We sell ground-care machines from a catalogue to schools, estates and small contractors, who clear paths and haul loads over wet or sloping ground. They have asked for a radio-controlled tracked carrier with a snow blade, so that the operator can stand clear.

1. Volume: 300 a year.
2. Carry 100 kg in an open load space that takes a 400 x 300 mm crate.
3. Pass a 1,050 mm gate with the blade fitted. At most 1,450 mm long with the blade raised, and 700 mm high.
4. Weigh no more than 134 kg with blade and batteries.
5. Run on 24 V with 1,000 W of rated drive power, and charge from the 24 V, 5 A chargers our customers own.
6. Reach 3.5 km/h on the level. With full payload, climb 12 degrees steadily and 30 degrees for up to 10 seconds, and hold there with the power off.
7. Clear 130 mm obstacles between the tracks.
8. The blade clears at least the full width over the tracks, takes a rearward push of 1,640 N anywhere along its edge, lifts 140 mm off the ground and rides over 30 mm bumps by itself. Hitting a fixed object with the blade raised must not break the lift.
9. Work for 30 minutes on one charge, at full power if need be.
10. Obey the radio at 150 m in the open. A stop button on the machine, or loss of radio, must stop all powered movement.
11. Work and stand outdoors in snow, slush and rain.
12. Batteries must come out with hand tools, without dismantling anything else.

We have a general metalworking shop with machining, welding and finishing. Regular suppliers cover forgings, mouldings, extrusions, castings, pressings, rubber, springs, electronics and catalogue components.

## Design

I start with weight, because every force follows from it. The limit is 134 kg, but my running sum of the pieces is about 138 kg. I therefore size for 138 + 100 = 238 kg, or 2,330 N. Allowing a tenth of the weight for rolling drag, 12 degrees asks 2,330 x (0.208 + 0.098) = 710 N, and 30 degrees asks 1,370 N. The blade's 1,640 N is the largest horizontal load.

**Keeping the drives off the ground**

Each track gets its own 24 V, 500 W motor, and the machine steers by their difference in speed. A sprocket of 11 teeth at 60 mm pitch moves the track 0.66 m a turn. A 3,000 rpm motor through 30:1 gives 100 rpm, so 4.0 km/h. Its 1.6 N m becomes 1.6 x 30 x 0.9 = 43 N m at the sprocket. At a pitch radius of 105 mm the two tracks pull 820 N, and 1,640 N at the 86 N m peak that the driver allows for 10 seconds. Both climbs are covered. At the target mass the limits would be 15 and 39 degrees; at my estimate they are about 14 and 38.

A low, flat track with its sprocket level with the wheels is simpler. But the axles are 102 mm above the ground and the gear case is 104 mm across, so it would hang to 50 mm and fail the 130 mm clearance. I lift the sprocket to 290 mm and accept a triangular track. The gearmotors then stand in the tub, behind the load, with their motors above its rim. The lowest metal between the tracks is the folded shelf at 144 mm.

The sprocket could sit straight on the gearbox's shaft. If the slack run carries half the driving pull of 820 N, the two runs, which leave it about 95 degrees apart, load the sprocket with about 1,260 N. The gearbox bearings are 52 mm apart and the sprocket overhangs the nearer one by 110 mm, so that bearing would see 1,260 x 162 / 52 = 3,900 N in an aluminium case. Instead a C45 axle is keyed into the hollow output shaft and runs in a flanged UCF205 unit on the tub's outer wall, 69 mm from the sprocket. Bending there is 1,260 x 69 = 87 N m, or 57 MPa in the 25 mm shaft, and about 51 N m, or 65 MPa, where it steps to 20 mm at the gearbox. With the peak torque of 86 N m the step sees about 115 MPa; its inner corner is drawn sharp, so a radius and the fatigue strength there are to be worked out. The nearer gearbox bearing keeps at least 1,260 x 69 / 42 = 2,100 N, and more if all three bearings run without play.

**One blank for wall, shelf and rail**

At 300 a year a pressed tub does not repay its tools, and a tube frame would still need a tub inside it. I fold each side from one 4 mm S235 blank: tub wall, shelf over the wheels and outer rail. A flat inner rail hangs under the shelf. Front wall, rear wall and floor are 3 mm. With the payload spread out and the floor merely supported at its edges, it works at about 34 MPa; a 400 x 300 mm crate in the middle raises that to about 75 MPa, a third of the 235 MPa at which it yields.

Three 150 mm cast aluminium wheels a side run on pairs of sealed 6204 bearings. Their 32 mm treads straddle the 20 mm drive pockets. The axles stand still: a square end in a fork of the inner rail stops them turning, and a bolt at each end clamps them. The end wheels slide 44 mm in for fitting the track and 10 mm out for tension, with a threaded tensioner at both ends of each axle to keep it square. There is no suspension.

**What takes the blade's push**

The blade hangs on two arms from pivots 325 mm up. If the lift had to resist 1,640 N at the ground, it would need 1,640 x 325 / 98 = 5,400 N, far beyond a compact 1,500 N actuator. So two heels reach back from the blade, and their adjustable bolts meet the front wall exactly where the floor backs it. Together they take 1,640 x 325 / 165 = 3,200 N and the actuator takes none. A push on one corner can put all of that on one heel. Six ribs tie an upper and a lower stiffener to the 3 mm blade; I estimate 200 MPa for the corner load, which needs a test.

The actuator's pin lies in a 26 mm slot. The rod runs on about 16 mm after the edge lands, so it reaches its end switch unloaded, and the remaining 10 mm lets the edge rise about 35 mm over bumps. But the edge lies 323 mm ahead of the pivots and 325 mm below them, so a bump's face steeper than about 45 degrees presses it down instead. Sloping shoes, which the model lacks, must lead it over. For a hit on the raised blade, the slot is in a lever held by a coil spring. The spring is fitted 51 mm short at 52 N/mm, so 2,650 N. Acting 83 mm from the lever's pivot against 219 mm for the actuator, it yields at about 1,000 N in the rod. The heels then land at about 1,550 N.

Two margins are thin. Lifting asks about 950 N at the top, where the lever yields at 2,650 x 83 / 227 = 970 N, so a jolt or a slightly weak spring may trip it there and let the blade sag. And the standing actuator may see 1,550 N against its rating of 1,500 N. An actuator whose supplier confirms a higher holding load must replace it, so that the spring can be fitted tighter; both loads and the added weight are to be worked out.

**The box behind**

Two 12 V, 20 Ah blocks sit behind the tub, where they balance the blade. The box's belly slopes up, which helps it leave a bank and runs water to three drains. A 556 x 124 mm rear opening passes each 77 mm high block once its strap is off. An 80 A fuse and a contactor feed a dual driver. Fans draw air through filtered vents. The stop button cuts the contactor's coil, the driver's enable input and the lift's relays, and the motor brakes close. The board drops the contactor on loss of radio. The aerial stands inside the beacon's plastic lens, above the steel roof.

Each motor lead leaves through a grommet in the box's front wall. The actuator's lead is clipped along the tub wall and has a plug at the front, so the blade kit comes off. On the board, the plugs for supply, contactor coil, precharge and lift each fit only their own socket.

**Making and fitting it**

Most sheet parts are laser cut, folded where needed and welded, with tabs to place the inner rails, gussets and lugs, which suits 300 a year without dedicated tools. Wheels and sprockets repeat often enough for sand castings, the wheels in aluminium and the sprockets in steel; they need draft and machining only where they run or seat. Axles, spacers and bushes are turned. Tracks, gearmotors, actuator, bearings and all electrics except the control board are bought.

The frame is welded and powder coated first. Wheels slide into their forks, gearmotors go in from inside the tub, then bearings and sprockets from outside. Each track is levered on with the idlers drawn in, then tensioned. The box is filled through its rear opening. The blade comes last, and its heel bolts are set with the edge on the ground and reset as the edge wears.

**Check against the request**

- Volume: the processes suit 300 a year.
- Payload: met; about 450 x 520 mm is clear for the crate.
- Size: met at 946 mm wide (gate 1,050), about 1,310 mm long with the blade raised (limit 1,450) and 622 mm high (limit 700).
- Mass: missed, by about 4 kg on my estimate. The heels and ribs are the price of the blade's push, and the drive bearings that of the tracks' pull. The six wheels weigh 0.9 kg each in aluminium; in steel they would weigh 2.6 kg each and add about 10 kg in all. The batteries proposed below must save the last 4 kg and whatever the new actuator and the blade's shoes add; wheel wear is to be tested.
- Supply and power: met at 24 V and 2 x 500 = 1,000 W. Charging: the socket on the box's left end is rated for 24 V and 5 A; whether the customers' plugs fit it is to be tested.
- Speed: met at 4.0 km/h against 3.5.
- Slopes: met for pull. Grip, balance and holding are to be tested; each brake must hold about 2.0 N m at 30 degrees.
- Clearance: met at 144 mm against 130.
- Blade: width met, 13 mm beyond each track; the lift's travel gives 160 mm against 140. Steep-faced bumps are missed until the sloping shoes are added. Whether the trip spring holds the blade at that height, the corner push, bumps and raised impact are to be tested.
- Running time: missed at full power. The batteries hold 480 Wh and the drives draw 52 A, so 23 minutes at the very best and perhaps 12 in practice. Only lighter work reaches 30. Lithium iron phosphate batteries must replace them and deliver 52 x 0.5 = 26 Ah in frost, plus the controls' share. They need built-in heaters that warm them above freezing before they take a charge; their fit, peak current and charging from the customers' chargers are to be worked out.
- Radio reach and stopping: to be tested. The transmitter is still to be chosen, and the board's firmware, which must also stop the lift on loss of radio, is still to be written.
- Weather: to be tested. The gearmotors and fans have no protection class specified yet; it must be settled with their suppliers. The tub is open on top, and without drains rain would stand in it. A shower of 50 mm an hour brings 0.41 m2 x 50 mm, or about 21 litres an hour; each of the four 15 mm holes at the floor's corners passes about 100 with 5 mm of water over it. On sharp laser-cut edges the coating would be thin and rust would start there first, and at the tub's rim they could cut hands. The free edges of the large plates are therefore ground to a 1 mm radius before coating; only the rim's are drawn so.
- Battery removal: met by the lead-acid blocks as drawn, with six cover screws, two nuts a strap and the leads on the posts, but tight: the left block rises between the fuse block and the box's back with 5 mm to spare. The fuse block's lugs and boots, which are not drawn, could take up that gap; where they point is to be worked out. Whether the lithium batteries pass there too is to be checked.

**What to do next**

None of this is in the model below yet, and all of it holds up its release:

1. Settle the batteries and the actuator with their suppliers, then tighten the trip spring to suit.
2. Add the blade's shoes and sum the mass again with all three.
3. Choose the transmitter, settle the protection classes, write the firmware, and do the sums and tests still open above.

design.py (build123d, millimetres) builds the pieces and their assembly, and ends with product, the parts list, where each made piece names the folder of its shop programs. Its other words: bodies: what moves as one, the first standing still; joins: how the copies of a body hold; joints: a tree, each at 0 in the pose drawn; after: joints that move first; holds_by: the pair that keeps a setting, or hand, or load; stops: copies that meet at the end of a range; loops: pins that close a linkage; couples: gears, screws, belts and cables; rolls: how it runs on the floor; springs: their two ends; cables: drawn only; order: each copy with the way it comes from, and how far; show: about six seconds of the product at work; along: threaded on before the wire is fixed; carries: the load of its use; yearly: how many are made in a year; spec: the ratings, loads, sizes and flows of such a product; drives: what moves each axis; tools: tool points with their payload; unit: two parts of one bought reducer or screw. Part 1 of 4:

FILE: design.py
"""Radio-controlled tracked carrier with a snow blade. x across (+x is the machine's left), y to the rear from the tub's front face, z up."""
from math import acos, atan2, cos, degrees, dist, hypot, pi, radians, sin, sqrt, tan

from build123d import *


# Tub
TUB_W, TUB_L, TUB_TOP, TUB_BOTTOM = 600, 700, 350, 154
SIDE_T, WALL_T = 4, 3  # every sheet is bent at an inside radius of its thickness
TUB_X = TUB_W / 2
TUB_IN = TUB_X - SIDE_T
FLOOR_TOP, REAR_WALL_TOP, FRONT_WALL_TOP = 161, 320, 346
TUB_DRAIN_D, TUB_DRAIN_IN = 15, 20  # a hole at each corner of the floor, so far in from both edges
CUT_EDGE_R = 1  # the large plates' free laser-cut edges are ground to it before coating; only the tub's rim is drawn so
SIDE_RIM_W, SIDE_RIM_H, SIDE_RIM_L = 20, 50, 480
FRONT_RIM, RIM_WALL, RIM_R = 30, 2, 3
RIM_IN = TUB_IN - SIDE_RIM_W
TAB, TAB_PLAY = 24, 0.4  # tabs that locate the welded plates
CLEAR = {3: 3.2, 4: 4.5, 5: 5.5, 8: 9, 10: 11}  # clearance holes by thread
PITCH = {3: 0.5, 4: 0.7, 5: 0.8, 6: 1, 8: 1.25, 10: 1.5}

# Track frame
TRACK_X, RAIL_X = 385, 420
INNER_RAIL_X = 2 * TRACK_X - RAIL_X
AXLE_Z, MIDDLE_Y, WHEELBASE = 102, 386, 612
WHEEL_YS = (MIDDLE_Y - WHEELBASE / 2, MIDDLE_Y, MIDDLE_Y + WHEELBASE / 2)
SHELF_TOP, SHELF_L, RAIL_BOTTOM, RAIL_L, RAIL_NOSE = 148, 620, 62, 696, 72
WINDOW_W, WINDOW_L, END_WINDOW_L = 38, 170, 122
HORN_ROOM = 50  # the shelf is cut back between the rails, for the guide horns at every setting of the idlers
SLOT_SLACK, SLOT_TAKE_UP = 44, 10
RAIL_TAB_Y = 100  # from the middle axle
GUSSET_Y, GUSSET_W, GUSSET_H, GUSSET_TAB_X = 154, 50, 70, 30
LUG_Y, LUG_T, LUG_W, LUG_H = 206, 6, 38, 40
ROD_OUT, ROD_D, ROD_L = 22, 10, 120
BRACKET_T, BRACKET_HALF, BRACKET_WALL, BRACKET_FOOT, BRACKET_H = 4, 20, 22, 24, 37

# Rubber track 150 x 60 x 32
TRACK_W, TRACK_PITCH, TRACK_LINKS = 150, 60, 32
BAND_T, BAND_EDGE, BAND_FLAT, CORD_DEPTH = 13, 6, 72, 10
TREAD_H, TREAD_TAPER = 14, 20
TREAD_TOP = [(18, 3), (26, 5), (34, 3), (50, 3), (59, 15), (66, 12), (61, 0)]  # half of a Y-shaped lug: across, along
HORN_OUT, HORN_BASE, HORN_TIP, HORN_H = 23.5, (12, 22), (7, 12), 28  # across, along
POCKET_L, POCKET_W, POCKET_STEP = 32, 20, 2
LINK_W, LINK_L = 130, 16  # the ribs over the drive links

# Lower wheel on two sealed bearings 6204-2RS; it rolls on the band on both sides of the pockets
WHEEL_D, WHEEL_W, WHEEL_RIM, WHEEL_WEB = 150, 32, 9, 10
WHEEL_HUB_D, WHEEL_HUB_L, WHEEL_SHOULDER_D = 64, 46, 41
BEARING_BORE, BEARING_D, BEARING_W, BEARING_RING_D = 20, 47, 14, 28.6
BEARING_SEAT = BEARING_D - 0.02  # 47 N7, as the outer rings turn
CLIP_GROOVE_D, CLIP_GROOVE_W, CLIP_T, CLIP_PLAY = 49.5, 1.85, 1.75, 0.3  # DIN 472 47
AXLE_L = 2 * (RAIL_X - SIDE_T - TRACK_X)  # the rails are welded over a gauge 0.3 wider, and drawn as the bolts pull them up
AXLE_SEAT, AXLE_END = BEARING_BORE - 0.02, AXLE_L / 2 - 0.5  # a sliding fit; it ends inside its sleeve, so that the bolt clamps the inner rings
COLLAR_D, SPACER_L, AXLE_THREAD_L, TAP_DRILL = 26, 8, 20, 6.8
SEAT_END = SPACER_L / 2 + BEARING_W
SLEEVE_BORE, SLEEVE_L = 20.2, AXLE_L / 2 - SEAT_END
OUTER_SPACER_D = BEARING_D - 0.2
AXLE_SQUARE, AXLE_SQUARE_R, AXLE_SQUARE_L, FORK_W = 14, 2, 3.5, 14.5  # the axle's square end lies in a fork of the inner rail and cannot turn
DRAFT, CAST_R, EDGE, LEAD_IN = 2, 3, 0.5, 1

# Sprocket
DRIVE_Y, DRIVE_Z = 566, 290
TEETH, ROOT_R, TOOTH_H, TOOTH_ROOT, TOOTH_TIP = 11, 95, 12, 26, 10
SPROCKET_W, SPROCKET_RIM_R, SPROCKET_WEB = 16, 78, 9
SPROCKET_HUB_D, SPROCKET_HUB_L, HUB_WASHER_T = 50, 40, 5
SPOKES, SPOKE_W, SPOKE_FROM, SPOKE_TO, RIB_W, RIB_H = 4, 28, 36, 72, 12, 15
SEAT_D, KEY_W, KEY_L, KEY_SHAFT, KEY_HUB = 20, 6, 32, 3.5, 2.8  # 20 H7 with a key DIN 6885 A 6 x 6

# Gearmotor: z is the output axis, 0 the mounting face, y up
PLATE_T, PLATE_W, PLATE_H = 8, 144, 114
PLATE_BOLTS = [(u, v) for u in (-60, 60) for v in (-45, 0, 45)]
CASE_SCREWS = [(u, v) for u in (-40, 40) for v in (-40, 40)]
SINK_D, CASE_THREAD_L = 18, 16  # for ISO 10642 M8
GEARBOX_X = TUB_IN - PLATE_T
CASE, CASE_R, MOTOR_UP, LID_T, CASE_DEEP, BOSS_DEEP = 104, 6, 110, 12, 69, 77
SPIGOT_D, SPIGOT_L, HOLLOW_D, HOLLOW_END = 60, 11, 30, -73  # the hollow output shaft ends flush with the spigot
ROOM_FROM, ROOM_TO, ROOM_WALL, ROOM_R = -20, -59, 4, 34  # gear room
STAGES = [(1.5, 17, 51, -37, 16), (1.25, 17, 51, -49, 11), (0.8, 18, 60, -58, 8)]  # module, pinion, wheel, z, width; output first
LAYSHAFT_ANGLE = 76
MOTOR_END, MOTOR_FLANGE, MOTOR_FLAT, MOTOR_SCREW, MOTOR_COVER_T = -148, 8, 56, 85, 3
STATOR_D, ROTOR_D, ROTOR_SHAFT_D, STACK_FROM, STACK_L = 82, 46, 12, -113, 28
SHIELD_Z, BRAKE_D, BRAKE_L = -129, 72, 15
END_SCREWS, END_SCREW_SINK, OUTLET, OUTLET_H = [(47, 23), (-23, 47), (-47, -23), (23, -47)], 1.5, 22, 5
LID_SCREWS, LID_SCREW_SINK = [(u * MOTOR_SCREW / 2, MOTOR_UP) for u in (-1, 1)], 6
CAP, CAP_SCREW, CAP_D, CAP_T, CAP_H, SMALL_THREAD_L = 98, 85, 80, 2, 12, 13

# Drive axle, keyed into the hollow shaft and borne on the tub's wall by a flanged unit UCF205; z as for the gearmotor
SHAFT_D, INNER_KEY_Z, SPROCKET_Z = 25, -40, TRACK_X - GEARBOX_X
SHAFT_FIT, SEAT_FIT, SHAFT_START = SHAFT_D - 0.02, SEAT_D - 0.02, HOLLOW_END + 1
UNIT, UNIT_BOLTS, UNIT_HOLE, UNIT_FLANGE, UNIT_HUB_D, UNIT_H, UNIT_MIDDLE = 95, 70, 12, 14, 68, 27, 16
INSERT_D, INSERT_W, INSERT_RING_D, INSERT_FROM, INSERT_TO = 52, 17, 33.7, 1.7, 35.8  # UC205
SHOULDER_Z = SPROCKET_Z - SPROCKET_HUB_L / 2
SHAFT_END = SHOULDER_Z + SPROCKET_HUB_L - 1

# Control box
BOX_T, BOX_TOP, BOX_CREST_Y, BOX_REAR, BOX_EAVE, BOX_KNEE, BOX_TOE = 2, 580, 795, 918, 507, 320, 160
BOX_IN, BOX_FRONT = TUB_X - BOX_T, TUB_L + BOX_T
BOX_LAP, OPENING_W, OPENING_LOW, OPENING_HIGH = 290, 556, 350, 474
DRAIN_X, DRAIN_W, DRAIN_L = 260, 8, 24
PANEL_SLOPE = degrees(atan2(BOX_TOP - BOX_EAVE, BOX_REAR - BOX_CREST_Y))
BELLY_SLOPE = degrees(atan2(BOX_KNEE - BOX_TOE, BOX_REAR - TUB_L))
PANEL_DOWN, STOP_X, POWER_X, LAMP_X, PANEL_HOLE = 66, -30, -112, -194, 22.3  # IEC 60947 22 mm holes
COVER_LOW, COVER_HIGH = 323, 504
COVER_SCREWS = [(x, z) for z in (338, 490) for x in (-242, 0, 242)]
FOAM_T, FOAM_ROOM = 6, 4  # the cover's gasket and the battery cushions, squeezed by a third
CLINCH = {4: (5.4, 7.9), 5: (6.4, 8.7)}  # hole, body
LEAD_X, LEAD_Z, LEAD_HOLE, MOTOR_LEAD, LIFT_LEAD = 272, 535, 22, 12, 5
MOTOR_LEAD_OFF, LIFT_LEAD_OFF = {1: -3, -1: 0}, 6.5  # from the grommet's middle, by side
VENT_Y, VENT_Z, VENT_SLOT, VENT_EYE = 805, 423, 6, 12
VENT_RINGS = [(46, -12, 135), (34, 78, 135), (21, -8, 115)]  # radius, start, sweep of two opposite slots
FAN, FAN_T, FAN_HOLES, FAN_FLANGE, FAN_BORE, FAN_HUB = 120, 25, 105, 4, 115.6, 42
FILTER_T, FAN_SCREW_D, FAN_SCREW_L = 4, 4.8, 16
SOCKET_Y, SOCKET_Z, SOCKET_D, SOCKET_SCREWS = 778, 532, 22, 42
LENS_THREAD, LENS_THREAD_L = 68, 6
GASKET_BORE, GASKET_D, GASKET_T, GASKET_ROOM = 61, 69, 2, 1.6  # round the beacon's three holes, squeezed by a fifth
BEACON_Y, BEACON_D, BEACON_BASE, BEACON_H, BEACON_SCREWS, BEACON_NECK = 756, 76, 9, 42, 50, 12
NECK_BORE, AERIAL_D = 7, 1.5

# Inside the control box
BATTERY_W, BATTERY_H, BATTERY_L, BATTERY_X = 181, 77, 167, 110  # a hand fits in at both ends of each block
POST_X, POST_Z, POST_H = 70, 60, 8
TRAY_TOP, TRAY_W, TRAY_LIP, PAD_T = 300, BATTERY_W + 2 * BOX_T + 1.5, 24, 3
TRAY_L = round((TRAY_TOP - BOX_T - BOX_TOE - BOX_T / cos(radians(BELLY_SLOPE))) / tan(radians(BELLY_SLOPE)) - BOX_T - 0.05, 1)
BATTERY_Z = TRAY_TOP + PAD_T
STRAP_T, STRAP_W, STRAP_UP, STRAP_DOWN, STRAP_STUD_X, STRAP_STUD_UP = 3, 56, 34, 24, 15, 20
CUSHION_W, CUSHION_H = 50, 18  # it takes up a block's tolerance
STUD_HOLE = 8  # lets a strap be pressed down before its nuts are tightened
DECK_Z, DECK_H, DECK_W, DECK_FOOT, DECK_RISE = 480, 110, 440, 32, 16
DECK_Y = BOX_FRONT + DECK_RISE
DECK_STUDS = [(x, z) for x in (-239, 239) for z in (-44, -20)]  # on the deck: x as in the machine, z from its middle
DRIVER_W, DRIVER_H, DRIVER_T = 170, 88, 42
TERMINAL_PITCH, TERMINAL_Z, COMMAND_AT = 16, -30, (-60, 39)  # the row of M6 studs, U V W - + U V W, faces the service opening
DRIVER_SCREWS = [(x, z) for x in (-78, 78) for z in (-30, 30)]
CONTACTOR_AT, CONTACTOR_SCREWS, CONTACTOR_H = (132, 20), 56, 56
FUSE_AT, FUSE_SCREWS, FUSE_H, BRANCH_DOWN = (152, -30), 88, 26, 18
RECEIVER_AT, RECEIVER_SCREWS, RECEIVER_H = (190, 18), 56, 15
BOARD_AT, BOARD_W, BOARD_H, BOARD_T, STANDOFF_D, STANDOFF_L = (-152, 0), 120, 96, 1.6, 4.2, 10
BOARD_HOLES = [(u, v) for u in (-55, 55) for v in (-43, 43)]
BOARD_Y = DECK_Y - BOX_T + STANDOFF_L
PLUGS = {"receiver": (-42, 41), "driver": (-29, 41), "beacon": (-13, 41), "stop": (-2, 41), "power": (12, 41), "lamp": (26, 41), "right fan": (38, 41),
         "supply": (-42, -39), "coil": (-26, -39), "precharge": (-12, -39), "left fan": (16, -39), "actuator": (30, -39)}  # pin 1 of each socket, on the board
SUPPLY_PITCH = 5  # JST NV socket
DECK_SCREWS = [*DRIVER_SCREWS, *[(CONTACTOR_AT[0] + s * CONTACTOR_SCREWS / 2, CONTACTOR_AT[1]) for s in (-1, 1)],
               *[(FUSE_AT[0] + s * FUSE_SCREWS / 2, FUSE_AT[1]) for s in (-1, 1)], *[(RECEIVER_AT[0], RECEIVER_AT[1] + s * RECEIVER_SCREWS / 2) for s in (-1, 1)]]
FOOT_T = 4  # mounting feet of the bought electrical units
CLIP_Z, SIDE_CLIP_YS, FRONT_CLIP_X, ROOF_CLIP_X, ROOF_CLIP_Y, ROOF_CLIP_H = 205, (160, 440), 190, 170, 752, 11  # the leads in their clips
CLIP_BAND, CLIP_REACH = 2.3, 9  # from a lead's skin to the wall and to the stud
COUPLING_D, COUPLING_L, COUPLING_THREAD_L = 10, 32, 6  # each half of an M8 round connector, IEC 61076-2-104

# Blade and lift
PIVOT_Y, PIVOT_Z, PIVOT_D, PIVOT_L, PIVOT_HOLE = 46, 325, 16, 50, 16.5
BUSH_D, BUSH_BORE, BUSH_PRESS, BUSH_FLANGE_D, BUSH_FLANGE_T, ARM_GAP = 22, 16.1, 0.05, 30, 2, 4  # 4 of play between the welded fork and the tub
PIVOT_WASHER_T = 3  # two on each pin; one is left off where a fork comes out wide
ARM_T, ARM_R = 6, 24
ARM_X = TUB_X + ARM_GAP
ARM_TOP = [(30, 343), (-69, 286), (-176, 264)]
ARM_BOTTOM = [(64, 309), (-8, 254), (-70, 233)]
CROSS_Y, CROSS_Z, CROSS_D, CROSS_WALL = -66, 263, 20, 2
BLADE_W, BLADE_T, BLADE_R, BLADE_Y, BLADE_Z = 946, 3, 320, -258, 243
BLADE_UP, BLADE_DOWN, BLADE_LIP, BLADE_TAIL, BLADE_CORNER = 14, 29, 32, 26, 30
STRIP_W, STRIP_T, STRIP_LAND, STRIP_BEVEL = 42, 5, 1.5, 30
STIFFENER, STIFFENER_WALL, STIFFENER_L = 20, 2, 780
LOW_STIFFENER_W, LOW_STIFFENER_L, LOW_STIFFENER_UP, SNIPE = 30, 940, 12, 45  # behind the edge strip's upper seam
RIB_T, RIB_X, RIB_BACK_Y = 4, 29, -226  # two ribs that tie both stiffeners at the middle
BLADE_DROP = 8.8
HEEL_X, HEEL_NOSE, HEEL_OUT, HEEL_BOLT_L, HEEL_NECK = 220, 30, 20, 40, (-222, 250)
HEEL_WINDOWS, ARM_WINDOW = [((-200, 176), 80), ((-126, 168), 36)], ((-198, 200), 76)  # lightening holes: place, diameter
LONG_NUT, LONG_NUT_L, HEX_HEAD = 17, 30, 6.4  # DIN 6334 and ISO 4017, M10
LEVER_Y, LEVER_W, LEVER_SWING, BLOCK, FLOAT, FLOAT_TILT, FLOAT_SLOT = -224, 26, 9.8, 20, 26, 22.4, 8.5
SPRING_Z, SPRING_WIRE, SPRING_D, SPRING_COILS, SPRING_FREE, SPRING_FITTED = 170, 9, 60, 9.5, 193, 142
ANCHOR_T, SPRING_PLATE, POST_D, POST_WALL, SPRING_CAP_T, SPRING_PILOT_L, SPRING_BOLT_L = 8, 52, 16, 2, 5, 8, 80
SPRING_SEAT, SPRING_CAP_D = SPRING_D + 2, 55
SPRING_PILOT_D = SPRING_D - 2 * SPRING_WIRE - 1
ANGLE_T, ANGLE_L, ANGLE_DOWN, ANGLE_BACK = 4, 528, 35, 32
FRONT_BOLT_XS, FRONT_BOLT_Z, TOP_BOLT_XS = (-230, -50, 50, 230), 333, (-146, 146)
CRUSH_D, CRUSH_WALL, CRUSH_HOLE = 12, 1.5, 12.2  # tubes that keep the bolts from denting the front rim
TOP_BOLT_Y = WALL_T + FRONT_RIM / 2
EAR_T, EAR_GAP, EAR_R, EAR_HOLE, PIN_D, PIN_L = 6, 21.5, 12, 8.2, 8, 40
PIN_GRIP, E_CLIP_GROOVE, E_CLIP_T = 36.3, 7, 0.9
ACT_Y, ACT_Z, ACT_TILT, ACT_DRAWN, ACT_SHUT, ACT_STROKE = -43, 386, 20, 190, 170, 50
LIFT_IN, LIFT_LANDS, LIFT_OUT = ACT_SHUT - ACT_DRAWN, 14.3, ACT_SHUT + ACT_STROKE - ACT_DRAWN  # from where the edge lands, the rod runs on in the float slot
ACT_ROD, ACT_TUBE, ACT_MOTOR_D, ACT_OFF, ACT_W = 20, 30, 38, 38, 40
ACT_GEAR_FROM, ACT_GEAR_TO, ACT_MOTOR_TO, ACT_TUBE_TO, ACT_ROD_L = 14, 36, 113, 142, 140
ACT_SCREW_D, ACT_LEAD, ACT_COLLAR_D = 10, 3, 30
EYE_Y, EYE_Z = ACT_Y - ACT_DRAWN * cos(radians(ACT_TILT)), ACT_Z - ACT_DRAWN * sin(radians(ACT_TILT))

SIDES = (1, -1)  # left, right
UP = (Align.CENTER, Align.CENTER, Align.MIN)
DOWN = (Align.CENTER, Align.CENTER, Align.MAX)
CORNER = (Align.MIN, Align.MIN)


def polar(r, angle, about=(0, 0)):
    return about[0] + r * cos(radians(angle)), about[1] + r * sin(radians(angle))


def bearing_of(a, b):
    return degrees(atan2(b[1] - a[1], b[0] - a[0]))


def corners(sketch, points):
    return [sketch.vertices().sort_by_distance((*p, 0))[0] for p in points]


def folded(points, t, plane):
    """Section of a bent sheet: one face follows the points, the metal lies to their left."""
    ways = [bearing_of(a, b) for a, b in zip(points, points[1:])]
    with BuildSketch(plane) as section:
        with BuildLine():
            for face in (0, t):
                here = polar(face, ways[0] + 90, points[0])
                for corner, way, onward in zip(points[1:], ways, ways[1:]):
                    turn = (onward - way + 180) % 360 - 180
                    r = 2 * t if turn > 0 else -t
                    centre = polar(r / cos(radians(turn / 2)), way + 90 + turn / 2, corner)
                    bend = [polar(r - face, way - 90 + turn * k / 2, centre) for k in range(3)]
                    Line(here, bend[0])
                    ThreePointArc(*bend)
                    here = bend[-1]
                Line(here, polar(face, ways[-1] + 90, points[-1]))
            for k in (0, -1):
                Line(points[k], polar(t, ways[k] + 90, points[k]))
        make_face()
    return section.sketch


def half_section(points, rounded=(), r=0):
    """Half section (radius, z) of a round piece."""
    with BuildSketch(Plane.XZ) as section:
        Polygon(*points, align=None)
        if rounded:
            fillet(corners(section, rounded), r)
    return section.sketch


def ring(bore, d, z0, z1):
    return half_section([(bore / 2, z0), (d / 2, z0), (d / 2, z1), (bore / 2, z1)])


def rims(part, d, *heights):
    return [e for e in part.edges().filter_by(GeomType.CIRCLE) if abs(e.radius - d / 2) < 0.01 and any(abs(e.arc_center.Z - z) < 0.01 for z in heights)]


PANEL = Plane((0, *polar(PANEL_DOWN, -PANEL_SLOPE, (BOX_CREST_Y, BOX_TOP))), (1, 0, 0), (0, *polar(1, 90 - PANEL_SLOPE)))
BELLY = Plane((0, *polar(BOX_T * tan(radians(BELLY_SLOPE)), BELLY_SLOPE, (TUB_L, BOX_TOE))), (1, 0, 0), (0, *polar(1, BELLY_SLOPE - 90)))  # at its lowest edge


# ---------------------------------------------------------------- tub and track frames

def make_left_side_plate():
    """Tub wall, shelf over the wheels and outer rail, folded from one blank."""
    with BuildPart() as plate:
        section = folded([(TUB_IN, TUB_TOP), (TUB_IN, SHELF_TOP - SIDE_T), (RAIL_X - SIDE_T, SHELF_TOP - SIDE_T), (RAIL_X - SIDE_T, RAIL_BOTTOM)], SIDE_T, Plane.XZ.offset(-MIDDLE_Y))
        extrude(section, SHELF_L / 2, both=True)
        with Locations((INNER_RAIL_X + SIDE_T, MIDDLE_Y, RAIL_BOTTOM + RAIL_NOSE)), GridLocations(0, SHELF_L, 1, 2):
            Box(TRACK_W, 2 * HORN_ROOM, RAIL_NOSE, align=(Align.MIN, Align.CENTER, Align.MIN), mode=Mode.SUBTRACT)
        with BuildSketch(Plane.YZ.offset(TUB_IN)):
            with Locations((0, TUB_BOTTOM)):
                Rectangle(TUB_L, TUB_TOP - TUB_BOTTOM, align=CORNER)
        with BuildSketch(Plane.YZ.offset(RAIL_X - SIDE_T)):
            with Locations((MIDDLE_Y, RAIL_BOTTOM + RAIL_NOSE / 2)):
                SlotOverall(RAIL_L, RAIL_NOSE)
            with Locations((MIDDLE_Y, SHELF_TOP)), GridLocations(SHELF_L - HORN_ROOM + SIDE_T, 0, 2, 1):  # the rail keeps its height beyond the bend's relief
                RectangleRounded(HORN_ROOM - SIDE_T, RAIL_NOSE / 2, SIDE_T, align=(Align.CENTER, Align.MAX))
        extrude(amount=SIDE_T)
        with BuildSketch(Plane.YZ.offset(TUB_IN)):
            with Locations((PIVOT_Y, PIVOT_Z)):
                Circle(PIVOT_HOLE / 2)
            with Locations((DRIVE_Y, DRIVE_Z)):
                Circle(SPIGOT_D / 2 + 0.25)
                with Locations(*PLATE_BOLTS):
                    Circle(CLEAR[8] / 2)
        with BuildSketch(Plane.YZ.offset(RAIL_X - SIDE_T)):
            with Locations((MIDDLE_Y - LUG_Y, AXLE_Z), (MIDDLE_Y + LUG_Y, AXLE_Z)):
                Rectangle(LUG_T + TAB_PLAY, TAB + TAB_PLAY)
            with Locations((MIDDLE_Y, AXLE_Z)):  # the middle axle's hole and the idlers' slots
                Circle(CLEAR[8] / 2)
                with GridLocations(WHEELBASE - SLOT_SLACK + SLOT_TAKE_UP, 0, 2, 1):
                    SlotCenterToCenter(SLOT_SLACK + SLOT_TAKE_UP, CLEAR[8])
        extrude(amount=SIDE_T, mode=Mode.SUBTRACT)
        with BuildSketch(Plane((0, MIDDLE_Y, SHELF_TOP))):
            with Locations((TRACK_X, 0)):
                SlotOverall(WINDOW_L, WINDOW_W, rotation=90)
                with GridLocations(0, SHELF_L, 1, 2):
                    SlotOverall(2 * END_WINDOW_L, WINDOW_W, rotation=90)
            with Locations(*[(INNER_RAIL_X + SIDE_T / 2, s * RAIL_TAB_Y) for s in SIDES]):
                Rectangle(SIDE_T + TAB_PLAY, TAB + TAB_PLAY)
            with Locations(*[(TUB_X + GUSSET_TAB_X, s * GUSSET_Y) for s in SIDES]):
                Rectangle(TAB + TAB_PLAY, SIDE_T + TAB_PLAY)
        extrude(amount=-SIDE_T, mode=Mode.SUBTRACT)
        fillet(plate.edges().filter_by(Axis.Y).group_by(Axis.Z)[-1], CUT_EDGE_R)  # the tub's rim
    return plate.part


def make_right_side_plate():
    with BuildPart() as plate:
        mirror(make_left_side_plate(), Plane.YZ)
    return plate.part


def make_tub_floor():
    with BuildPart() as floor:
        Box(2 * TUB_IN, TUB_L - 2 * WALL_T, WALL_T, align=UP)
        with GridLocations(2 * (TUB_IN - TUB_DRAIN_IN), TUB_L - 2 * (WALL_T + TUB_DRAIN_IN), 2, 2):
            Hole(TUB_DRAIN_D / 2)
    return floor.part


def make_front_wall():
    with BuildPart() as wall:
        with BuildSketch():
            Rectangle(2 * TUB_IN, FRONT_WALL_TOP - TUB_BOTTOM, align=(Align.CENTER, Align.MIN))
            with Locations(*[(x, FRONT_BOLT_Z - TUB_BOTTOM) for x in FRONT_BOLT_XS]):
                Circle(CLEAR[8] / 2, mode=Mode.SUBTRACT)
        extrude(amount=WALL_T)
    return wall.part


def make_rear_wall():
    with BuildPart() as wall:
        with BuildSketch():
            Rectangle(2 * TUB_IN, REAR_WALL_TOP - TUB_BOTTOM, align=(Align.CENTER, Align.MIN))
        extrude(amount=WALL_T)
    return wall.part


def box_section(w, h, wall):
    with BuildSketch(Plane.YZ) as section:
        RectangleRounded(w, h, RIM_R)
        RectangleRounded(w - 2 * wall, h - 2 * wall, RIM_R - wall, mode=Mode.SUBTRACT)
    return section.sketch


def round_section(d, wall):
    with BuildSketch(Plane.YZ) as section:
        Circle(d / 2)
        Circle(d / 2 - wall, mode=Mode.SUBTRACT)
    return section.sketch


def make_side_rim():
    with BuildPart() as tube:
        extrude(box_section(SIDE_RIM_W, SIDE_RIM_H, RIM_WALL), SIDE_RIM_L)
        with Locations(Location((PIVOT_Y - WALL_T, 0, 0), (90, 0, 0))):
            Hole(PIVOT_HOLE / 2)
    return tube.part


def make_front_rim():
    with BuildPart() as tube:
        extrude(box_section(FRONT_RIM, FRONT_RIM, RIM_WALL), RIM_IN, both=True)
        with Locations(*[Location((x, FRONT_RIM / 2, FRONT_BOLT_Z - TUB_TOP + FRONT_RIM / 2), (-90, 0, 0)) for x in FRONT_BOLT_XS],
                       *[Location((x, 0, -FRONT_RIM / 2), (180, 0, 0)) for x in TOP_BOLT_XS]):
            CounterBoreHole(CLEAR[8] / 2, CRUSH_HOLE / 2, FRONT_RIM / 2)
    return tube.part


def make_crush_tube():
    with BuildPart() as tube:
        extrude(round_section(CRUSH_D, CRUSH_WALL), FRONT_RIM - RIM_WALL)
    return tube.part


def make_inner_rail():
    """About the middle axle. The idlers slide into its forks from the ends, the middle roller from below."""
    bottom, fork_root = RAIL_BOTTOM - AXLE_Z, WHEELBASE / 2 - SLOT_SLACK - FORK_W / 2
    with BuildPart() as rail:
        with BuildSketch() as outline:
            with Locations((0, bottom)):
                Rectangle(SHELF_L, SHELF_TOP - SIDE_T - RAIL_BOTTOM, align=(Align.CENTER, Align.MIN))
                SlotOverall(RAIL_L, RAIL_NOSE, align=(Align.CENTER, Align.MIN))
                with GridLocations(2 * RAIL_TAB_Y, 0, 2, 1):
                    Rectangle(TAB, SHELF_TOP - RAIL_BOTTOM, align=(Align.CENTER, Align.MIN))
                RectangleRounded(FORK_W, FORK_W - 2 * bottom, AXLE_SQUARE_R, mode=Mode.SUBTRACT)
            with GridLocations(RAIL_L, 0, 2, 1):
                RectangleRounded(RAIL_L - 2 * fork_root, FORK_W, AXLE_SQUARE_R, mode=Mode.SUBTRACT)
            mouths = [*[(u * FORK_W / 2, bottom) for u in SIDES], *[(u * RAIL_L / 2, v * FORK_W / 2) for u in SIDES for v in SIDES]]
            fillet(corners(outline, mouths), SIDE_T)
            with GridLocations(2 * LUG_Y, 0, 2, 1):
                Rectangle(LUG_T + TAB_PLAY, TAB + TAB_PLAY, mode=Mode.SUBTRACT)
        extrude(amount=SIDE_T)
    return rail.part


def make_gusset():
    snipe = 2 * SIDE_T
    with BuildPart() as gusset:
        with BuildSketch():
            Polygon((snipe, 0), (GUSSET_W, 0), (GUSSET_W, snipe), (snipe, GUSSET_H), (0, GUSSET_H), (0, snipe), align=None)
            with Locations((GUSSET_TAB_X, 0)):
                Rectangle(TAB, 2 * SIDE_T)
        extrude(amount=SIDE_T / 2, both=True)
    return gusset.part


def make_tension_lug():
    with BuildPart() as lug:
        with BuildSketch() as outline:
            Rectangle(LUG_W, LUG_H, align=(Align.MIN, Align.CENTER))
            fillet(outline.vertices().group_by(Axis.X)[-1], 4)
            Rectangle(2 * SIDE_T, TAB)
            with Locations((ROD_OUT, 0)):
                Circle(CLEAR[10] / 2, mode=Mode.SUBTRACT)
        extrude(amount=LUG_T / 2, both=True)
    return lug.part


def make_tension_bracket_a():
    """Sits under the idler's bolt; the tension rod, its zinc ground off there, is plug welded into the wall; the foot stiffens the base."""
    t, half = BRACKET_T, BRACKET_HALF
    with BuildPart() as bracket:
        extrude(folded([(-half, 0), (BRACKET_WALL + t, 0), (BRACKET_WALL + t, BRACKET_H)], t, Plane.XZ.offset(-half)), half + BRACKET_FOOT - 1.5 * t)
        extrude(folded([(-BRACKET_FOOT - t, BRACKET_H), (-BRACKET_FOOT - t, 0), (0, 0)], t, Plane.YZ.offset(-half)), half + BRACKET_WALL - 1.5 * t)
        with Locations((BRACKET_WALL, 0.5 - BRACKET_FOOT, BRACKET_H)):  # the wall runs on past its bend
            Box(t, half, BRACKET_H - 2.5 * t, align=(Align.MIN, Align.MIN, Align.MAX))
        Hole(CLEAR[8] / 2)
        with Locations(Location((0, 0, ROD_OUT), (0, 90, 0))):
            Hole(ROD_D / 2 + 0.15)
    return bracket.part


def make_tension_bracket_b():
    with BuildPart() as bracket:
        mirror(make_tension_bracket_a(), Plane.YZ)
    return bracket.part


# ---------------------------------------------------------------- running gear

def cast_disc(hub_d, hub_l, web, rim_r, r, w, crown):
    """Half section of a cast wheel, drafted both ways from its middle plane; crown is the draft left on the tread."""
    lean = tan(radians(DRAFT))
    hub_foot, rim_foot = (hub_d / 2, web / 2), (rim_r - (w - web) / 4, web / 2)
    upper = [(r - crown * lean * w / 2, w / 2), (rim_r, w / 2), rim_foot, hub_foot, (hub_d / 2 - lean * (hub_l - web) / 2, hub_l / 2), (0, hub_l / 2)]
    lower = [(x, -z) for x, z in upper[::-1]]
    return half_section([*lower, *[(r, 0)] * crown, *upper], [(x, s * z) for x, z in (hub_foot, rim_foot) for s in SIDES], CAST_R)


def make_wheel():
    end = WHEEL_HUB_L / 2
    with BuildPart() as wheel:
        revolve(cast_disc(WHEEL_HUB_D, WHEEL_HUB_L, WHEEL_WEB, WHEEL_D / 2 - WHEEL_RIM, WHEEL_D / 2, WHEEL_W, False), Axis.Z)
        Hole(WHEEL_SHOULDER_D / 2)
        revolve(ring(0, BEARING_SEAT, -SEAT_END, end), Axis.Z, mode=Mode.SUBTRACT)
        revolve(ring(0, CLIP_GROOVE_D, SEAT_END + CLIP_PLAY, SEAT_END + CLIP_PLAY + CLIP_GROOVE_W), Axis.Z, mode=Mode.SUBTRACT)
        chamfer(rims(wheel, BEARING_SEAT, end), EDGE)
        chamfer(rims(wheel, WHEEL_D, -WHEEL_W / 2, WHEEL_W / 2), LEAD_IN)
    return wheel.part


def make_axle():
    with BuildPart() as axle:
        revolve(ring(0, AXLE_SEAT, -SEAT_END, AXLE_END), Axis.Z)
        chamfer(rims(axle, AXLE_SEAT, AXLE_END), EDGE)
        revolve(ring(0, COLLAR_D, -AXLE_L / 2, -SEAT_END), Axis.Z)
        chamfer(rims(axle, COLLAR_D, -AXLE_L / 2), EDGE)
        with BuildSketch(Plane.XY.offset(-AXLE_L / 2)):
            RectangleRounded(AXLE_SQUARE, AXLE_SQUARE, AXLE_SQUARE_R)
        extrude(amount=-AXLE_SQUARE_L)
        Hole(TAP_DRILL / 2)
        with Locations((0, 0, AXLE_END), Location((0, 0, -AXLE_L / 2 - AXLE_SQUARE_L), (180, 0, 0))):
            Cylinder(8 / 2, AXLE_THREAD_L, align=DOWN, mode=Mode.SUBTRACT)  # M8
    return axle.part


def distance_ring(bore, d, length):
    with BuildPart() as sleeve:
        revolve(ring(bore, d, 0, length), Axis.Z)
        chamfer(sleeve.edges().group_by(Axis.Z)[-1], EDGE)
    return sleeve.part


def make_axle_sleeve():
    return distance_ring(SLEEVE_BORE, COLLAR_D, SLEEVE_L)


def make_bearing_spacer():
    return distance_ring(SLEEVE_BORE, COLLAR_D, SPACER_L)


def make_outer_spacer():
    """The second bearing's outer ring is pressed home on it; it is paired with a bearing spacer of its length, within 0.03."""
    return distance_ring(WHEEL_SHOULDER_D, OUTER_SPACER_D, SPACER_L)


def make_drive_axle():
    with BuildPart() as axle:
        revolve(ring(0, SEAT_FIT, SHAFT_START, SHAFT_END), Axis.Z)
        revolve(ring(0, SHAFT_FIT, SPIGOT_L, SHOULDER_Z), Axis.Z)
        chamfer([*rims(axle, SEAT_FIT, SHAFT_START, SHAFT_END), *rims(axle, SHAFT_FIT, SPIGOT_L, SHOULDER_Z)], EDGE)
        with BuildSketch(*[Plane((SEAT_D / 2 - KEY_SHAFT, 0, z), (0, 0, 1), (1, 0, 0)) for z in (INNER_KEY_Z, SPROCKET_Z)]):
            SlotOverall(KEY_L, KEY_W)
        extrude(amount=KEY_W, mode=Mode.SUBTRACT)
        with Locations((0, 0, SHAFT_END), Location((0, 0, SHAFT_START), (180, 0, 0))):
            CounterBoreHole(TAP_DRILL / 2, 8 / 2, AXLE_THREAD_L, AXLE_THREAD_L + 3 * PITCH[8])  # M8
    return axle.part


def make_flange_housing():
    with BuildPart() as housing:
        with BuildSketch():
            RectangleRounded(UNIT, UNIT, (UNIT - UNIT_BOLTS) / 2)
        extrude(amount=UNIT_FLANGE)
        fillet(housing.edges().group_by(Axis.Z)[-1], 1.5)
        with Locations((0, 0, UNIT_FLANGE)):
            Cone(UNIT_HUB_D / 2, UNIT_HUB_D / 2 - 3, UNIT_H - UNIT_FLANGE, align=UP)
        with Locations(Location((0, 0, (UNIT_FLANGE + UNIT_H) / 2), (90, 0, 0))):  # grease nipple
            Cylinder(3, UNIT_HUB_D / 2 + 8, align=UP)
        with Locations((0, 0, UNIT_MIDDLE)):
            Sphere(INSERT_D / 2 + 0.05, mode=Mode.SUBTRACT)
        with GridLocations(UNIT_BOLTS, UNIT_BOLTS, 2, 2):
            Hole(UNIT_HOLE / 2)
    return housing.part


def make_flange_outer_ring():
    with BuildPart() as insert:
        Sphere(INSERT_D / 2)
        revolve(ring(INSERT_RING_D + 0.1, 2 * INSERT_D, -INSERT_W / 2, INSERT_W / 2), Axis.Z, mode=Mode.INTERSECT)
    return insert.part


def sprocket_casting(hub_l):
    lean, tip_r = tan(radians(DRAFT)), ROOT_R + TOOTH_H
    flare = (TOOTH_ROOT - TOOTH_TIP) / 2 / TOOTH_H
    with BuildPart() as tooth:
        with BuildSketch() as outline:
            Polygon((ROOT_R - 4, -TOOTH_ROOT / 2 - 4 * flare), (tip_r, -TOOTH_TIP / 2), (tip_r, TOOTH_TIP / 2), (ROOT_R - 4, TOOTH_ROOT / 2 + 4 * flare), align=None)
            fillet(outline.vertices().group_by(Axis.X)[-1], CAST_R)
        extrude(amount=SPROCKET_W / 2, taper=DRAFT)
        mirror(about=Plane.XY)
    with BuildPart() as window:
        for z in (0, SPROCKET_W):
            with BuildSketch(Plane.XY.offset(z)) as sector:
                Circle(SPOKE_TO + lean * z)
                Circle(SPOKE_FROM - lean * z, mode=Mode.SUBTRACT)
                with Locations((SPOKE_W / 2 - lean * z,) * 2):
                    Rectangle(ROOT_R, ROOT_R, align=CORNER, mode=Mode.INTERSECT)
                fillet(sector.vertices(), 8 + lean * z)
        loft(ruled=True)
        mirror(about=Plane.XY)
    with BuildPart() as casting:
        revolve(cast_disc(SPROCKET_HUB_D, hub_l, SPROCKET_WEB, SPROCKET_RIM_R, ROOT_R, SPROCKET_W, True), Axis.Z)
        with PolarLocations(0, TEETH, 90):
            add(tooth.part)
        with PolarLocations(0, SPOKES):
            add(window.part, mode=Mode.SUBTRACT)
        for plane in (Plane.XZ, Plane.YZ):  # a rib along each spoke
            with BuildSketch(plane) as rib:
                foot, crest = (RIB_W / 2 + 1, SPROCKET_WEB / 2 + 0.3), (RIB_W / 2 - 2, RIB_H / 2)
                Polygon((0, 0), (RIB_W, 0), (RIB_W, SPROCKET_WEB / 2 - 0.3), foot, crest, (0, RIB_H / 2), align=None)
                fillet(corners(rib, [foot, crest]), CAST_R)
                mirror(about=Plane.XZ)
                mirror(about=Plane.YZ)
            extrude(amount=SPROCKET_RIM_R + 2, both=True)
    return casting.part


def make_sprocket():
    with BuildPart() as sprocket:
        add(sprocket_casting(SPROCKET_HUB_L))
        Hole(SEAT_D / 2)
        chamfer(rims(sprocket, SEAT_D, -SPROCKET_HUB_L / 2, SPROCKET_HUB_L / 2), EDGE)
        Box(KEY_W, SEAT_D / 2 + KEY_HUB, SPROCKET_HUB_L, align=(Align.CENTER, Align.MIN, Align.CENTER), rotation=(0, 0, -90), mode=Mode.SUBTRACT)
    return sprocket.part


def make_track():
    """About the sprocket's axis; x to the rear, y up. The path is the line of the cords."""
    wheels = [((0, 0), ROOT_R + CORD_DEPTH), *[((y - DRIVE_Y, AXLE_Z - DRIVE_Z), WHEEL_D / 2 + CORD_DEPTH) for y in WHEEL_YS[::2]]]
    spans = list(zip(wheels, wheels[1:] + wheels[:1]))
    leave = [bearing_of(a, b) - degrees(acos((ra - rb) / dist(a, b))) for (a, ra), (b, rb) in spans]
    with BuildLine() as cords:
        for k, ((a, ra), (b, rb)) in enumerate(spans):
            CenterArc(a, ra, leave[k - 1], (leave[k] - leave[k - 1]) % 360)
            Line(polar(ra, leave[k], a), polar(rb, leave[k], b))
    path = cords.wire()
    top = path.param_at_point((0, ROOT_R + CORD_DEPTH, 0))

    def station(link):  # x across the track, z outward
        u = (top + link / TRACK_LINKS) % 1
        return Plane(path @ u, (0, 0, 1), (path % u).cross(Vector(0, 0, -(path % top).X)))

    inner, outer, sunk = -CORD_DEPTH, BAND_T - CORD_DEPTH, 3
    with BuildPart() as lug:
        for drop in (0, TREAD_H + sunk):
            with BuildSketch(Plane.XY.offset(outer + TREAD_H - drop)):
                Polygon(*[(u, -v) for u, v in TREAD_TOP], *TREAD_TOP[-2::-1], align=None)
                if drop:
                    offset(amount=drop * tan(radians(TREAD_TAPER)), kind=Kind.INTERSECTION)
        loft(ruled=True)
    with BuildPart() as horn:
        for z, (w, length) in ((inner + 1, HORN_BASE), (inner - HORN_H, HORN_TIP)):
            with BuildSketch(Plane((HORN_OUT, 0, z))):
                Ellipse(w / 2, length / 2)
        loft(ruled=True)
    with BuildPart() as track:
        with BuildSketch(Plane(path @ 0, (0, 0, 1), (path % 0) * -(path % top).X)):
            half = [(BAND_FLAT / 2, inner), (TRACK_W / 2, outer - BAND_EDGE), (TRACK_W / 2, outer)]
            Polygon(*half, *[(-u, v) for u, v in half[::-1]], align=None)
        sweep(path=path)
        with Locations(*[station(k + 0.5) for k in range(TRACK_LINKS)]):
            with PolarLocations(0, 2):
                add(lug.part)
                add(horn.part)
            Box(LINK_W, LINK_L, CORD_DEPTH - POCKET_STEP, align=DOWN)
            Box(2 * TREAD_TOP[0][0], LINK_L - 2 * POCKET_STEP, outer + POCKET_STEP, align=UP)
        with Locations(*[station(k) for k in range(TRACK_LINKS)]):
            Box(POCKET_W, POCKET_L, 2 * BAND_T, mode=Mode.SUBTRACT)
            with Locations((0, 0, outer - POCKET_STEP)):
                Box(POCKET_W + 2 * POCKET_STEP, POCKET_L + 2 * POCKET_STEP, 2 * POCKET_STEP, align=UP, mode=Mode.SUBTRACT)
        split(bisect_by=Plane.XZ.offset(DRIVE_Z), keep=Keep.BOTTOM)  # the ground flattens the lug that rolls onto it
    return track.part


# ---------------------------------------------------------------- gearmotor (a bought unit) and its plate

CENTRES = [m * (pinion + wheel) / 2 for m, pinion, wheel, _, _ in STAGES]
MOTOR_AT = (0, MOTOR_UP)
SLOW_AT = polar(CENTRES[0], LAYSHAFT_ANGLE)
SPAN = dist(SLOW_AT, MOTOR_AT)
FAST_AT = polar(CENTRES[1], bearing_of(SLOW_AT, MOTOR_AT) + degrees(acos((CENTRES[1] ** 2 + SPAN ** 2 - CENTRES[2] ** 2) / (2 * CENTRES[1] * SPAN))), SLOW_AT)
SHAFTS = [(0, 0), SLOW_AT, FAST_AT, MOTOR_AT]
OUTPUT_BEARING, LAYSHAFT_BEARING, MOTOR_BEARING, SEAL = (HOLLOW_D, 55, 13), (10, 26, 8), (ROTOR_SHAFT_D, 28, 8), (HOLLOW_D, 42, 7)  # 6006-2RS, 6000, 6001, DIN 3760


def make_gearbox_plate():
    with BuildPart() as plate:
        with BuildSketch():
            RectangleRounded(PLATE_W, PLATE_H, 6)
        extrude(amount=PLATE_T)
        Hole(SPIGOT_D / 2 + 0.25)
        with Locations(*PLATE_BOLTS):
            Hole(8 / 2)  # M8
        with Locations(*[(u, v, PLATE_T) for u, v in CASE_SCREWS]):
            CounterSinkHole(CLEAR[8] / 2, SINK_D / 2, counter_sink_angle=90)
    return plate.part


def case_outline(z, inset=0, r=CASE_R):
    with BuildSketch(Plane((0, MOTOR_UP / 2, z))) as outline:
        RectangleRounded(CASE - 2 * inset, CASE + MOTOR_UP - 2 * inset, r)
    return outline.sketch


def make_gearbox_lid():
    with BuildPart() as lid:
        extrude(case_outline(0), -LID_T)
        chamfer(lid.edges().group_by(Axis.Z)[0], EDGE)
        fillet(lid.edges().group_by(Axis.Z)[-1], 1.5)
        extrude(case_outline(-LID_T, ROOM_WALL, ROOM_R), ROOM_FROM + LID_T)
        Cylinder(SPIGOT_D / 2, SPIGOT_L, align=UP)
        chamfer(rims(lid, SPIGOT_D, SPIGOT_L), 1)
        Hole(SEAL[1] / 2)
        for at, (_, d, w) in zip(SHAFTS, (OUTPUT_BEARING, LAYSHAFT_BEARING, LAYSHAFT_BEARING)):
            with Locations((*at, ROOM_FROM)):
                Cylinder(d / 2, w, align=UP, mode=Mode.SUBTRACT)
        with Locations(*CASE_SCREWS):
            Cylinder(8 / 2, CASE_THREAD_L, align=DOWN, mode=Mode.SUBTRACT)
        with Locations(*LID_SCREWS):
            CounterBoreHole(CLEAR[4] / 2, CLEAR[8] / 2, LID_SCREW_SINK)
    return lid.part


def make_gearbox_case():
    with BuildPart() as case:
        extrude(case_outline(-LID_T), LID_T - CASE_DEEP)
        chamfer(case.edges().group_by(Axis.Z)[-1], EDGE)
        with BuildSketch(Plane.XY.offset(-CASE_DEEP)):
            RectangleRounded(CASE, CASE, CASE_R)
        extrude(amount=CASE_DEEP - BOSS_DEEP)
        extrude(case_outline(-LID_T, ROOM_WALL, ROOM_R), ROOM_TO + LID_T, mode=Mode.SUBTRACT)
        for at, (_, d, w) in zip(SHAFTS, (OUTPUT_BEARING, LAYSHAFT_BEARING, LAYSHAFT_BEARING)):
            with Locations((*at, ROOM_TO)):
                Cylinder(d / 2, w, align=DOWN, mode=Mode.SUBTRACT)
        Hole(SEAL[1] / 2)
        with Locations(*CASE_SCREWS):  # room where the lower two tapped holes run on through the lid
            Cylinder(CLEAR[8] / 2, CASE_THREAD_L, align=DOWN, mode=Mode.SUBTRACT)
        with Locations(*[(*at, ROOM_FROM) for at in LID_SCREWS]):
            Cylinder(6, ROOM_FROM - ROOM_TO, align=DOWN)
            Cylinder(4 / 2, SMALL_THREAD_L, align=DOWN, mode=Mode.SUBTRACT)
        with Locations((*MOTOR_AT, -CASE_DEEP)):
            Hole(10)
            with GridLocations(MOTOR_SCREW, MOTOR_SCREW, 2, 2):
                Cylinder(6, CASE_THREAD_L + 2, align=UP)
                Cylinder(8 / 2, CASE_THREAD_L, align=UP, mode=Mode.SUBTRACT)
        with Locations((0, 0, -BOSS_DEEP)), GridLocations(CAP_SCREW, CAP_SCREW, 2, 2):
            Cylinder(4 / 2, SMALL_THREAD_L, align=UP, mode=Mode.SUBTRACT)
    return case.part


def make_output_cap():
    """Covers the bolt that holds the axle in the hollow shaft."""
    r, rim = CAP_D / 2, 2 * CAP_T
    with BuildPart() as cap:
        with BuildSketch():
            RectangleRounded(CAP, CAP, CASE_R)
        extrude(amount=rim)
        with BuildSketch(Plane.XY.offset(CAP_T)):  # sunk field between the rim and the screws' bosses
            Rectangle(CAP - 2 * CAP_T, CAP - 2 * CAP_T)
            with GridLocations(CAP, CAP, 2, 2):
                RectangleRounded(2 * (CAP - CAP_SCREW), 2 * (CAP - CAP_SCREW), CASE_R, mode=Mode.SUBTRACT)
        extrude(amount=rim, mode=Mode.SUBTRACT)
        steps = [(r + 3, rim + 1), (r - 1, rim + 4), (r - 5, CAP_H)]
        revolve(half_section([(0, CAP_T), (r + 3, CAP_T), steps[0], (r - 1, rim + 1), steps[1], (r - 5, rim + 4), steps[2], (0, CAP_H)], steps, CAP_T), Axis.Z)
        Cylinder(r - 5 - CAP_T, CAP_H - CAP_T, align=UP, mode=Mode.SUBTRACT)
        with Locations((0, 0, rim)), GridLocations(CAP_SCREW, CAP_SCREW, 2, 2):
            CounterBoreHole(CLEAR[4] / 2, CLEAR[8] / 2, rim - CAP_T)
    return cap.part

def gear(stage, is_pinion):
    """Involute outline of a stage's wheel or pinion, in mesh with its mate."""
    m, pinion, wheel, z, _ = STAGES[stage]
    n = pinion if is_pinion else wheel
    phase = bearing_of(SHAFTS[stage], SHAFTS[stage + 1]) + (180 + 180 / n) * is_pinion
    r, pressure = m * n / 2, radians(20)
    base, root = r * cos(pressure), r - 1.25 * m
    radii = (max(base, root + 0.25 * m), r + 0.2 * m, r + m)
    halves = [degrees((pi / 2 - 0.08) / n + tan(pressure) - pressure - tan(acos(base / q)) + acos(base / q)) for q in radii]
    rise, fall = ([polar(q, phase + s * h) for q, h in zip(radii, halves)] for s in (-1, 1))
    with BuildLine() as tooth:
        ThreePointArc(*rise)
        Line(rise[-1], fall[-1])
        ThreePointArc(*fall[::-1])
        ThreePointArc(fall[0], polar(root, phase + 180 / n), polar(radii[0], phase + 360 / n - halves[0]))
    with BuildSketch(Plane.XY.offset(z)) as outline:
        make_face([edge.rotate(Axis.Z, 360 * k / n) for k in range(n) for edge in tooth.edges()])
    return outline.sketch


def make_output_shaft():
    with BuildPart() as shaft:
        revolve(ring(0, HOLLOW_D, HOLLOW_END, SPIGOT_L), Axis.Z)
        revolve(ring(0, HOLLOW_D + 4, ROOM_TO + 0.1, ROOM_FROM - 0.1), Axis.Z)
        extrude(gear(0, False), STAGES[0][4])
        Hole(SEAT_D / 2)
        chamfer(rims(shaft, SEAT_D, SPIGOT_L), EDGE)
        Box(SEAT_D / 2 + KEY_HUB, KEY_W, -2 * HOLLOW_END, align=(Align.MIN, Align.CENTER, Align.CENTER), mode=Mode.SUBTRACT)
    return shaft.part


def layshaft(stage):
    bore, _, w = LAYSHAFT_BEARING
    with BuildPart() as shaft:
        revolve(ring(0, bore, ROOM_TO - w + 1, ROOM_FROM + w - 1), Axis.Z)
        revolve(ring(0, bore + 4, ROOM_TO + 0.1, ROOM_FROM - 0.1), Axis.Z)
        extrude(gear(stage, True), STAGES[stage][4])
        extrude(gear(stage + 1, False), STAGES[stage + 1][4])
    return shaft.part


def make_slow_layshaft():
    return layshaft(0)


def make_fast_layshaft():
    return layshaft(1)


def make_motor_rotor():
    with BuildPart() as rotor:
        revolve(ring(0, ROTOR_SHAFT_D, SHIELD_Z - BRAKE_L + 1, STAGES[2][3]), Axis.Z)
        revolve(ring(0, ROTOR_SHAFT_D + 4, SHIELD_Z + MOTOR_BEARING[2] + 0.1, -CASE_DEEP - MOTOR_BEARING[2] - 0.1), Axis.Z)
        revolve(ring(0, ROTOR_D, STACK_FROM, STACK_FROM + STACK_L), Axis.Z)
        revolve(ring(0, BRAKE_D - 16, SHIELD_Z - 4.8, SHIELD_Z - 2.2), Axis.Z)  # brake disc
        extrude(gear(2, True), STAGES[2][4])
    return rotor.part


def make_motor_stator():
    with BuildPart() as stator:
        with BuildSketch(Plane.XY.offset(STACK_FROM)):
            Circle(STATOR_D / 2)
            Circle(ROTOR_D / 2 + 0.5, mode=Mode.SUBTRACT)
            with PolarLocations(ROTOR_D / 2, 12):
                Rectangle(5, 2.5, mode=Mode.SUBTRACT)
        extrude(amount=STACK_L)
        revolve(ring(ROTOR_D + 6, STATOR_D - 8, STACK_FROM - 5, STACK_FROM + STACK_L + 5), Axis.Z)  # winding heads
    return stator.part


def make_hall_board():
    with BuildPart() as board:
        revolve(ring(ROTOR_D - 10, STATOR_D - 8, -1.6, 0), Axis.Z)
        with PolarLocations(ROTOR_D / 2 - 2, 3):
            Box(3, 4, 3.5, align=UP)
    return board.part


def make_motor_brake():  # spring-applied parking brake
    with BuildPart() as brake:
        revolve(ring(ROTOR_SHAFT_D + 8, BRAKE_D, -BRAKE_L, 0), Axis.Z)
        revolve(ring(0, BRAKE_D - 14, -5, -2), Axis.Z, mode=Mode.SUBTRACT)
    return brake.part


def motor_outline(z):
    with BuildSketch(Plane.XY.offset(z)) as outline:
        Rectangle(CASE, CASE)
        with GridLocations(CASE + MOTOR_FLAT, CASE + MOTOR_FLAT, 2, 2):
            RectangleRounded(CASE, CASE, 18, mode=Mode.SUBTRACT)
        fillet([v for v in outline.vertices() if max(abs(v.X), abs(v.Y)) > CASE / 2 - 0.1], 3)
    return outline.sketch


def make_motor_housing():
    back, w = MOTOR_END + MOTOR_COVER_T, MOTOR_BEARING[2]
    with BuildPart() as housing:
        with BuildSketch(Plane.XY.offset(-CASE_DEEP)):
            RectangleRounded(CASE, CASE, CASE_R)
            with GridLocations(MOTOR_SCREW, MOTOR_SCREW, 2, 2):
                Circle(CLEAR[8] / 2, mode=Mode.SUBTRACT)
        extrude(amount=-MOTOR_FLANGE)
        extrude(motor_outline(-CASE_DEEP), back + CASE_DEEP)
        Hole(MOTOR_BEARING[1] / 2, -MOTOR_END)
        revolve(ring(0, STATOR_D, SHIELD_Z + w, -CASE_DEEP - w), Axis.Z, mode=Mode.SUBTRACT)
        revolve(ring(0, STATOR_D, back, SHIELD_Z), Axis.Z, mode=Mode.SUBTRACT)
        with BuildSketch(Plane((CASE / 2, 0, STACK_FROM), (0, 1, 0), (1, 0, 0))):  # the lead's outlet
            RectangleRounded(OUTLET, OUTLET, 3)
        extrude(amount=OUTLET_H)
        with Locations(*[(*at, back) for at in END_SCREWS]):
            Cylinder(3 / 2, SMALL_THREAD_L, align=UP, mode=Mode.SUBTRACT)
    return housing.part


def make_motor_cover():
    with BuildPart() as cover:
        extrude(motor_outline(0), MOTOR_COVER_T)
        chamfer(cover.edges().group_by(Axis.Z)[0], LEAD_IN)
        with Locations(*[Location((*at, 0), (180, 0, 0)) for at in END_SCREWS]):
            CounterBoreHole(CLEAR[3] / 2, 7 / 2, END_SCREW_SINK)
    return cover.part


def make_unit_bearing(bore, d, w):
    with BuildPart() as bearing:
        revolve(ring(bore + 0.04, d, 0, w), Axis.Z)
        for z in (0, w - EDGE):  # the shields lie below the rings
            revolve(ring(bore + (d - bore) / 3, d - (d - bore) / 4, z, z + EDGE), Axis.Z, mode=Mode.SUBTRACT)
    return bearing.part


def make_shaft_seal():
    bore, d, w = SEAL
    with BuildPart() as seal:
        revolve(ring(bore, d, 0, w), Axis.Z)
        revolve(ring(bore + 4, d - 4, 0, w - 2), Axis.Z, mode=Mode.SUBTRACT)
    return seal.part


# ---------------------------------------------------------------- control box

BOX_PROFILE = [(TUB_L, BOX_TOE), (BOX_REAR, BOX_KNEE), (BOX_REAR, BOX_EAVE), (BOX_CREST_Y, BOX_TOP), (TUB_L, BOX_TOP)]


def cover_holes(d):
    with BuildSketch(Plane.XZ.offset(-BOX_REAR)) as holes:
        with Locations(*COVER_SCREWS):
            Circle(d / 2)
    return holes.sketch


def make_box_shell():
    with BuildPart() as shell:
        extrude(folded([(BOX_REAR, OPENING_HIGH), *BOX_PROFILE[2:], (TUB_L, BOX_LAP)], BOX_T, Plane.YZ), BOX_IN, both=True)
        with BuildSketch(PANEL):
            with Locations((STOP_X, 0), (POWER_X, 0), (LAMP_X, 0)):
                Circle(PANEL_HOLE / 2)
        with BuildSketch(Plane((0, BEACON_Y, BOX_TOP))):
            Circle(BEACON_NECK / 2 + 0.25)
            with GridLocations(BEACON_SCREWS, 0, 2, 1):
                Circle(CLINCH[4][0] / 2)
        with BuildSketch(Plane.XZ.offset(-TUB_L)):
            with Locations((-LEAD_X, LEAD_Z), (LEAD_X, LEAD_Z)):
                Circle(LEAD_HOLE / 2)
        extrude(amount=-BOX_T, mode=Mode.SUBTRACT)
        extrude(cover_holes(CLINCH[5][0]), BOX_T, mode=Mode.SUBTRACT)
    return shell.part


def make_box_floor():
    """Its two legs frame the service opening, for the gasket to lie on."""
    with BuildPart() as floor:
        extrude(folded([(BELLY.origin.Y, BELLY.origin.Z), BOX_PROFILE[1], (BOX_REAR, OPENING_HIGH)], BOX_T, Plane.YZ), BOX_IN, both=True)
        with BuildSketch(Plane((0, BOX_REAR, OPENING_HIGH), (1, 0, 0), (0, 1, 0))):
            RectangleRounded(OPENING_W, 2 * (OPENING_HIGH - OPENING_LOW), 3)
        with BuildSketch(BELLY), GridLocations(DRAIN_X, 0, 3, 1):  # drains
            SlotOverall(DRAIN_L, DRAIN_W, rotation=90)
        extrude(amount=-BOX_T, mode=Mode.SUBTRACT)
        extrude(cover_holes(CLINCH[5][0]), BOX_T, mode=Mode.SUBTRACT)
    return floor.part


def make_right_box_end():
    """About the vent's middle."""
    profile = [(y - VENT_Y, z - VENT_Z) for y, z in BOX_PROFILE]
    with BuildPart() as end:
        with BuildSketch() as outline:
            Polygon(*profile, align=None)
            fillet(corners(outline, profile[1:]), 2 * BOX_T)
            Circle(VENT_EYE / 2, mode=Mode.SUBTRACT)
            for r, start, sweep_angle in VENT_RINGS:
                with PolarLocations(0, 2):
                    SlotArc(Edge.make_circle(r, start_angle=start, end_angle=start + sweep_angle), VENT_SLOT, mode=Mode.SUBTRACT)
            with GridLocations(FAN_HOLES, FAN_HOLES, 2, 2):
                Circle(CLEAR[5] / 2, mode=Mode.SUBTRACT)
        extrude(amount=BOX_T)
    return end.part


def make_left_box_end():
    with BuildPart() as end:
        add(make_right_box_end())
        with Locations((SOCKET_Y - VENT_Y, SOCKET_Z - VENT_Z)):
            Hole(PANEL_HOLE / 2)
            with GridLocations(SOCKET_SCREWS, 0, 2, 1):
                Hole(CLINCH[4][0] / 2)
    return end.part


def cover_outline():
    with BuildSketch() as outline:
        RectangleRounded(2 * BOX_IN, COVER_HIGH - COVER_LOW, 3, align=(Align.CENTER, Align.MIN))
        with Locations(*[(x, z - COVER_LOW) for x, z in COVER_SCREWS]):
            Circle(CLEAR[5] / 2 + 0.25, mode=Mode.SUBTRACT)
    return outline.sketch


def make_service_cover():
    with BuildPart() as cover:
        extrude(cover_outline(), BOX_T)
    return cover.part


def make_cover_gasket():  # closed-cell foam
    with BuildPart() as gasket:
        with BuildSketch():
            add(cover_outline())
            with Locations((0, (OPENING_LOW + OPENING_HIGH) / 2 - COVER_LOW)):
                RectangleRounded(OPENING_W + 2 * BOX_T, OPENING_HIGH - OPENING_LOW + 2 * BOX_T, 3, mode=Mode.SUBTRACT)
        extrude(amount=FOAM_T)
    return gasket.part


def make_battery_tray():
    with BuildPart() as tray:
        extrude(folded([(-TRAY_W / 2, TRAY_LIP), (-TRAY_W / 2, 0), (TRAY_W / 2, 0), (TRAY_W / 2, TRAY_LIP)], BOX_T, Plane.XZ), -TRAY_L)
        with Locations((0, (BATTERY_L + TRAY_L) / 2)):
            Hole(DRAIN_W / 2)
    return tray.part


def make_battery_pad():
    with BuildPart() as pad:
        with BuildSketch():
            RectangleRounded(TRAY_W - 4 * BOX_T, BATTERY_L, 5, align=(Align.CENTER, Align.MIN))
        extrude(amount=PAD_T)
    return pad.part
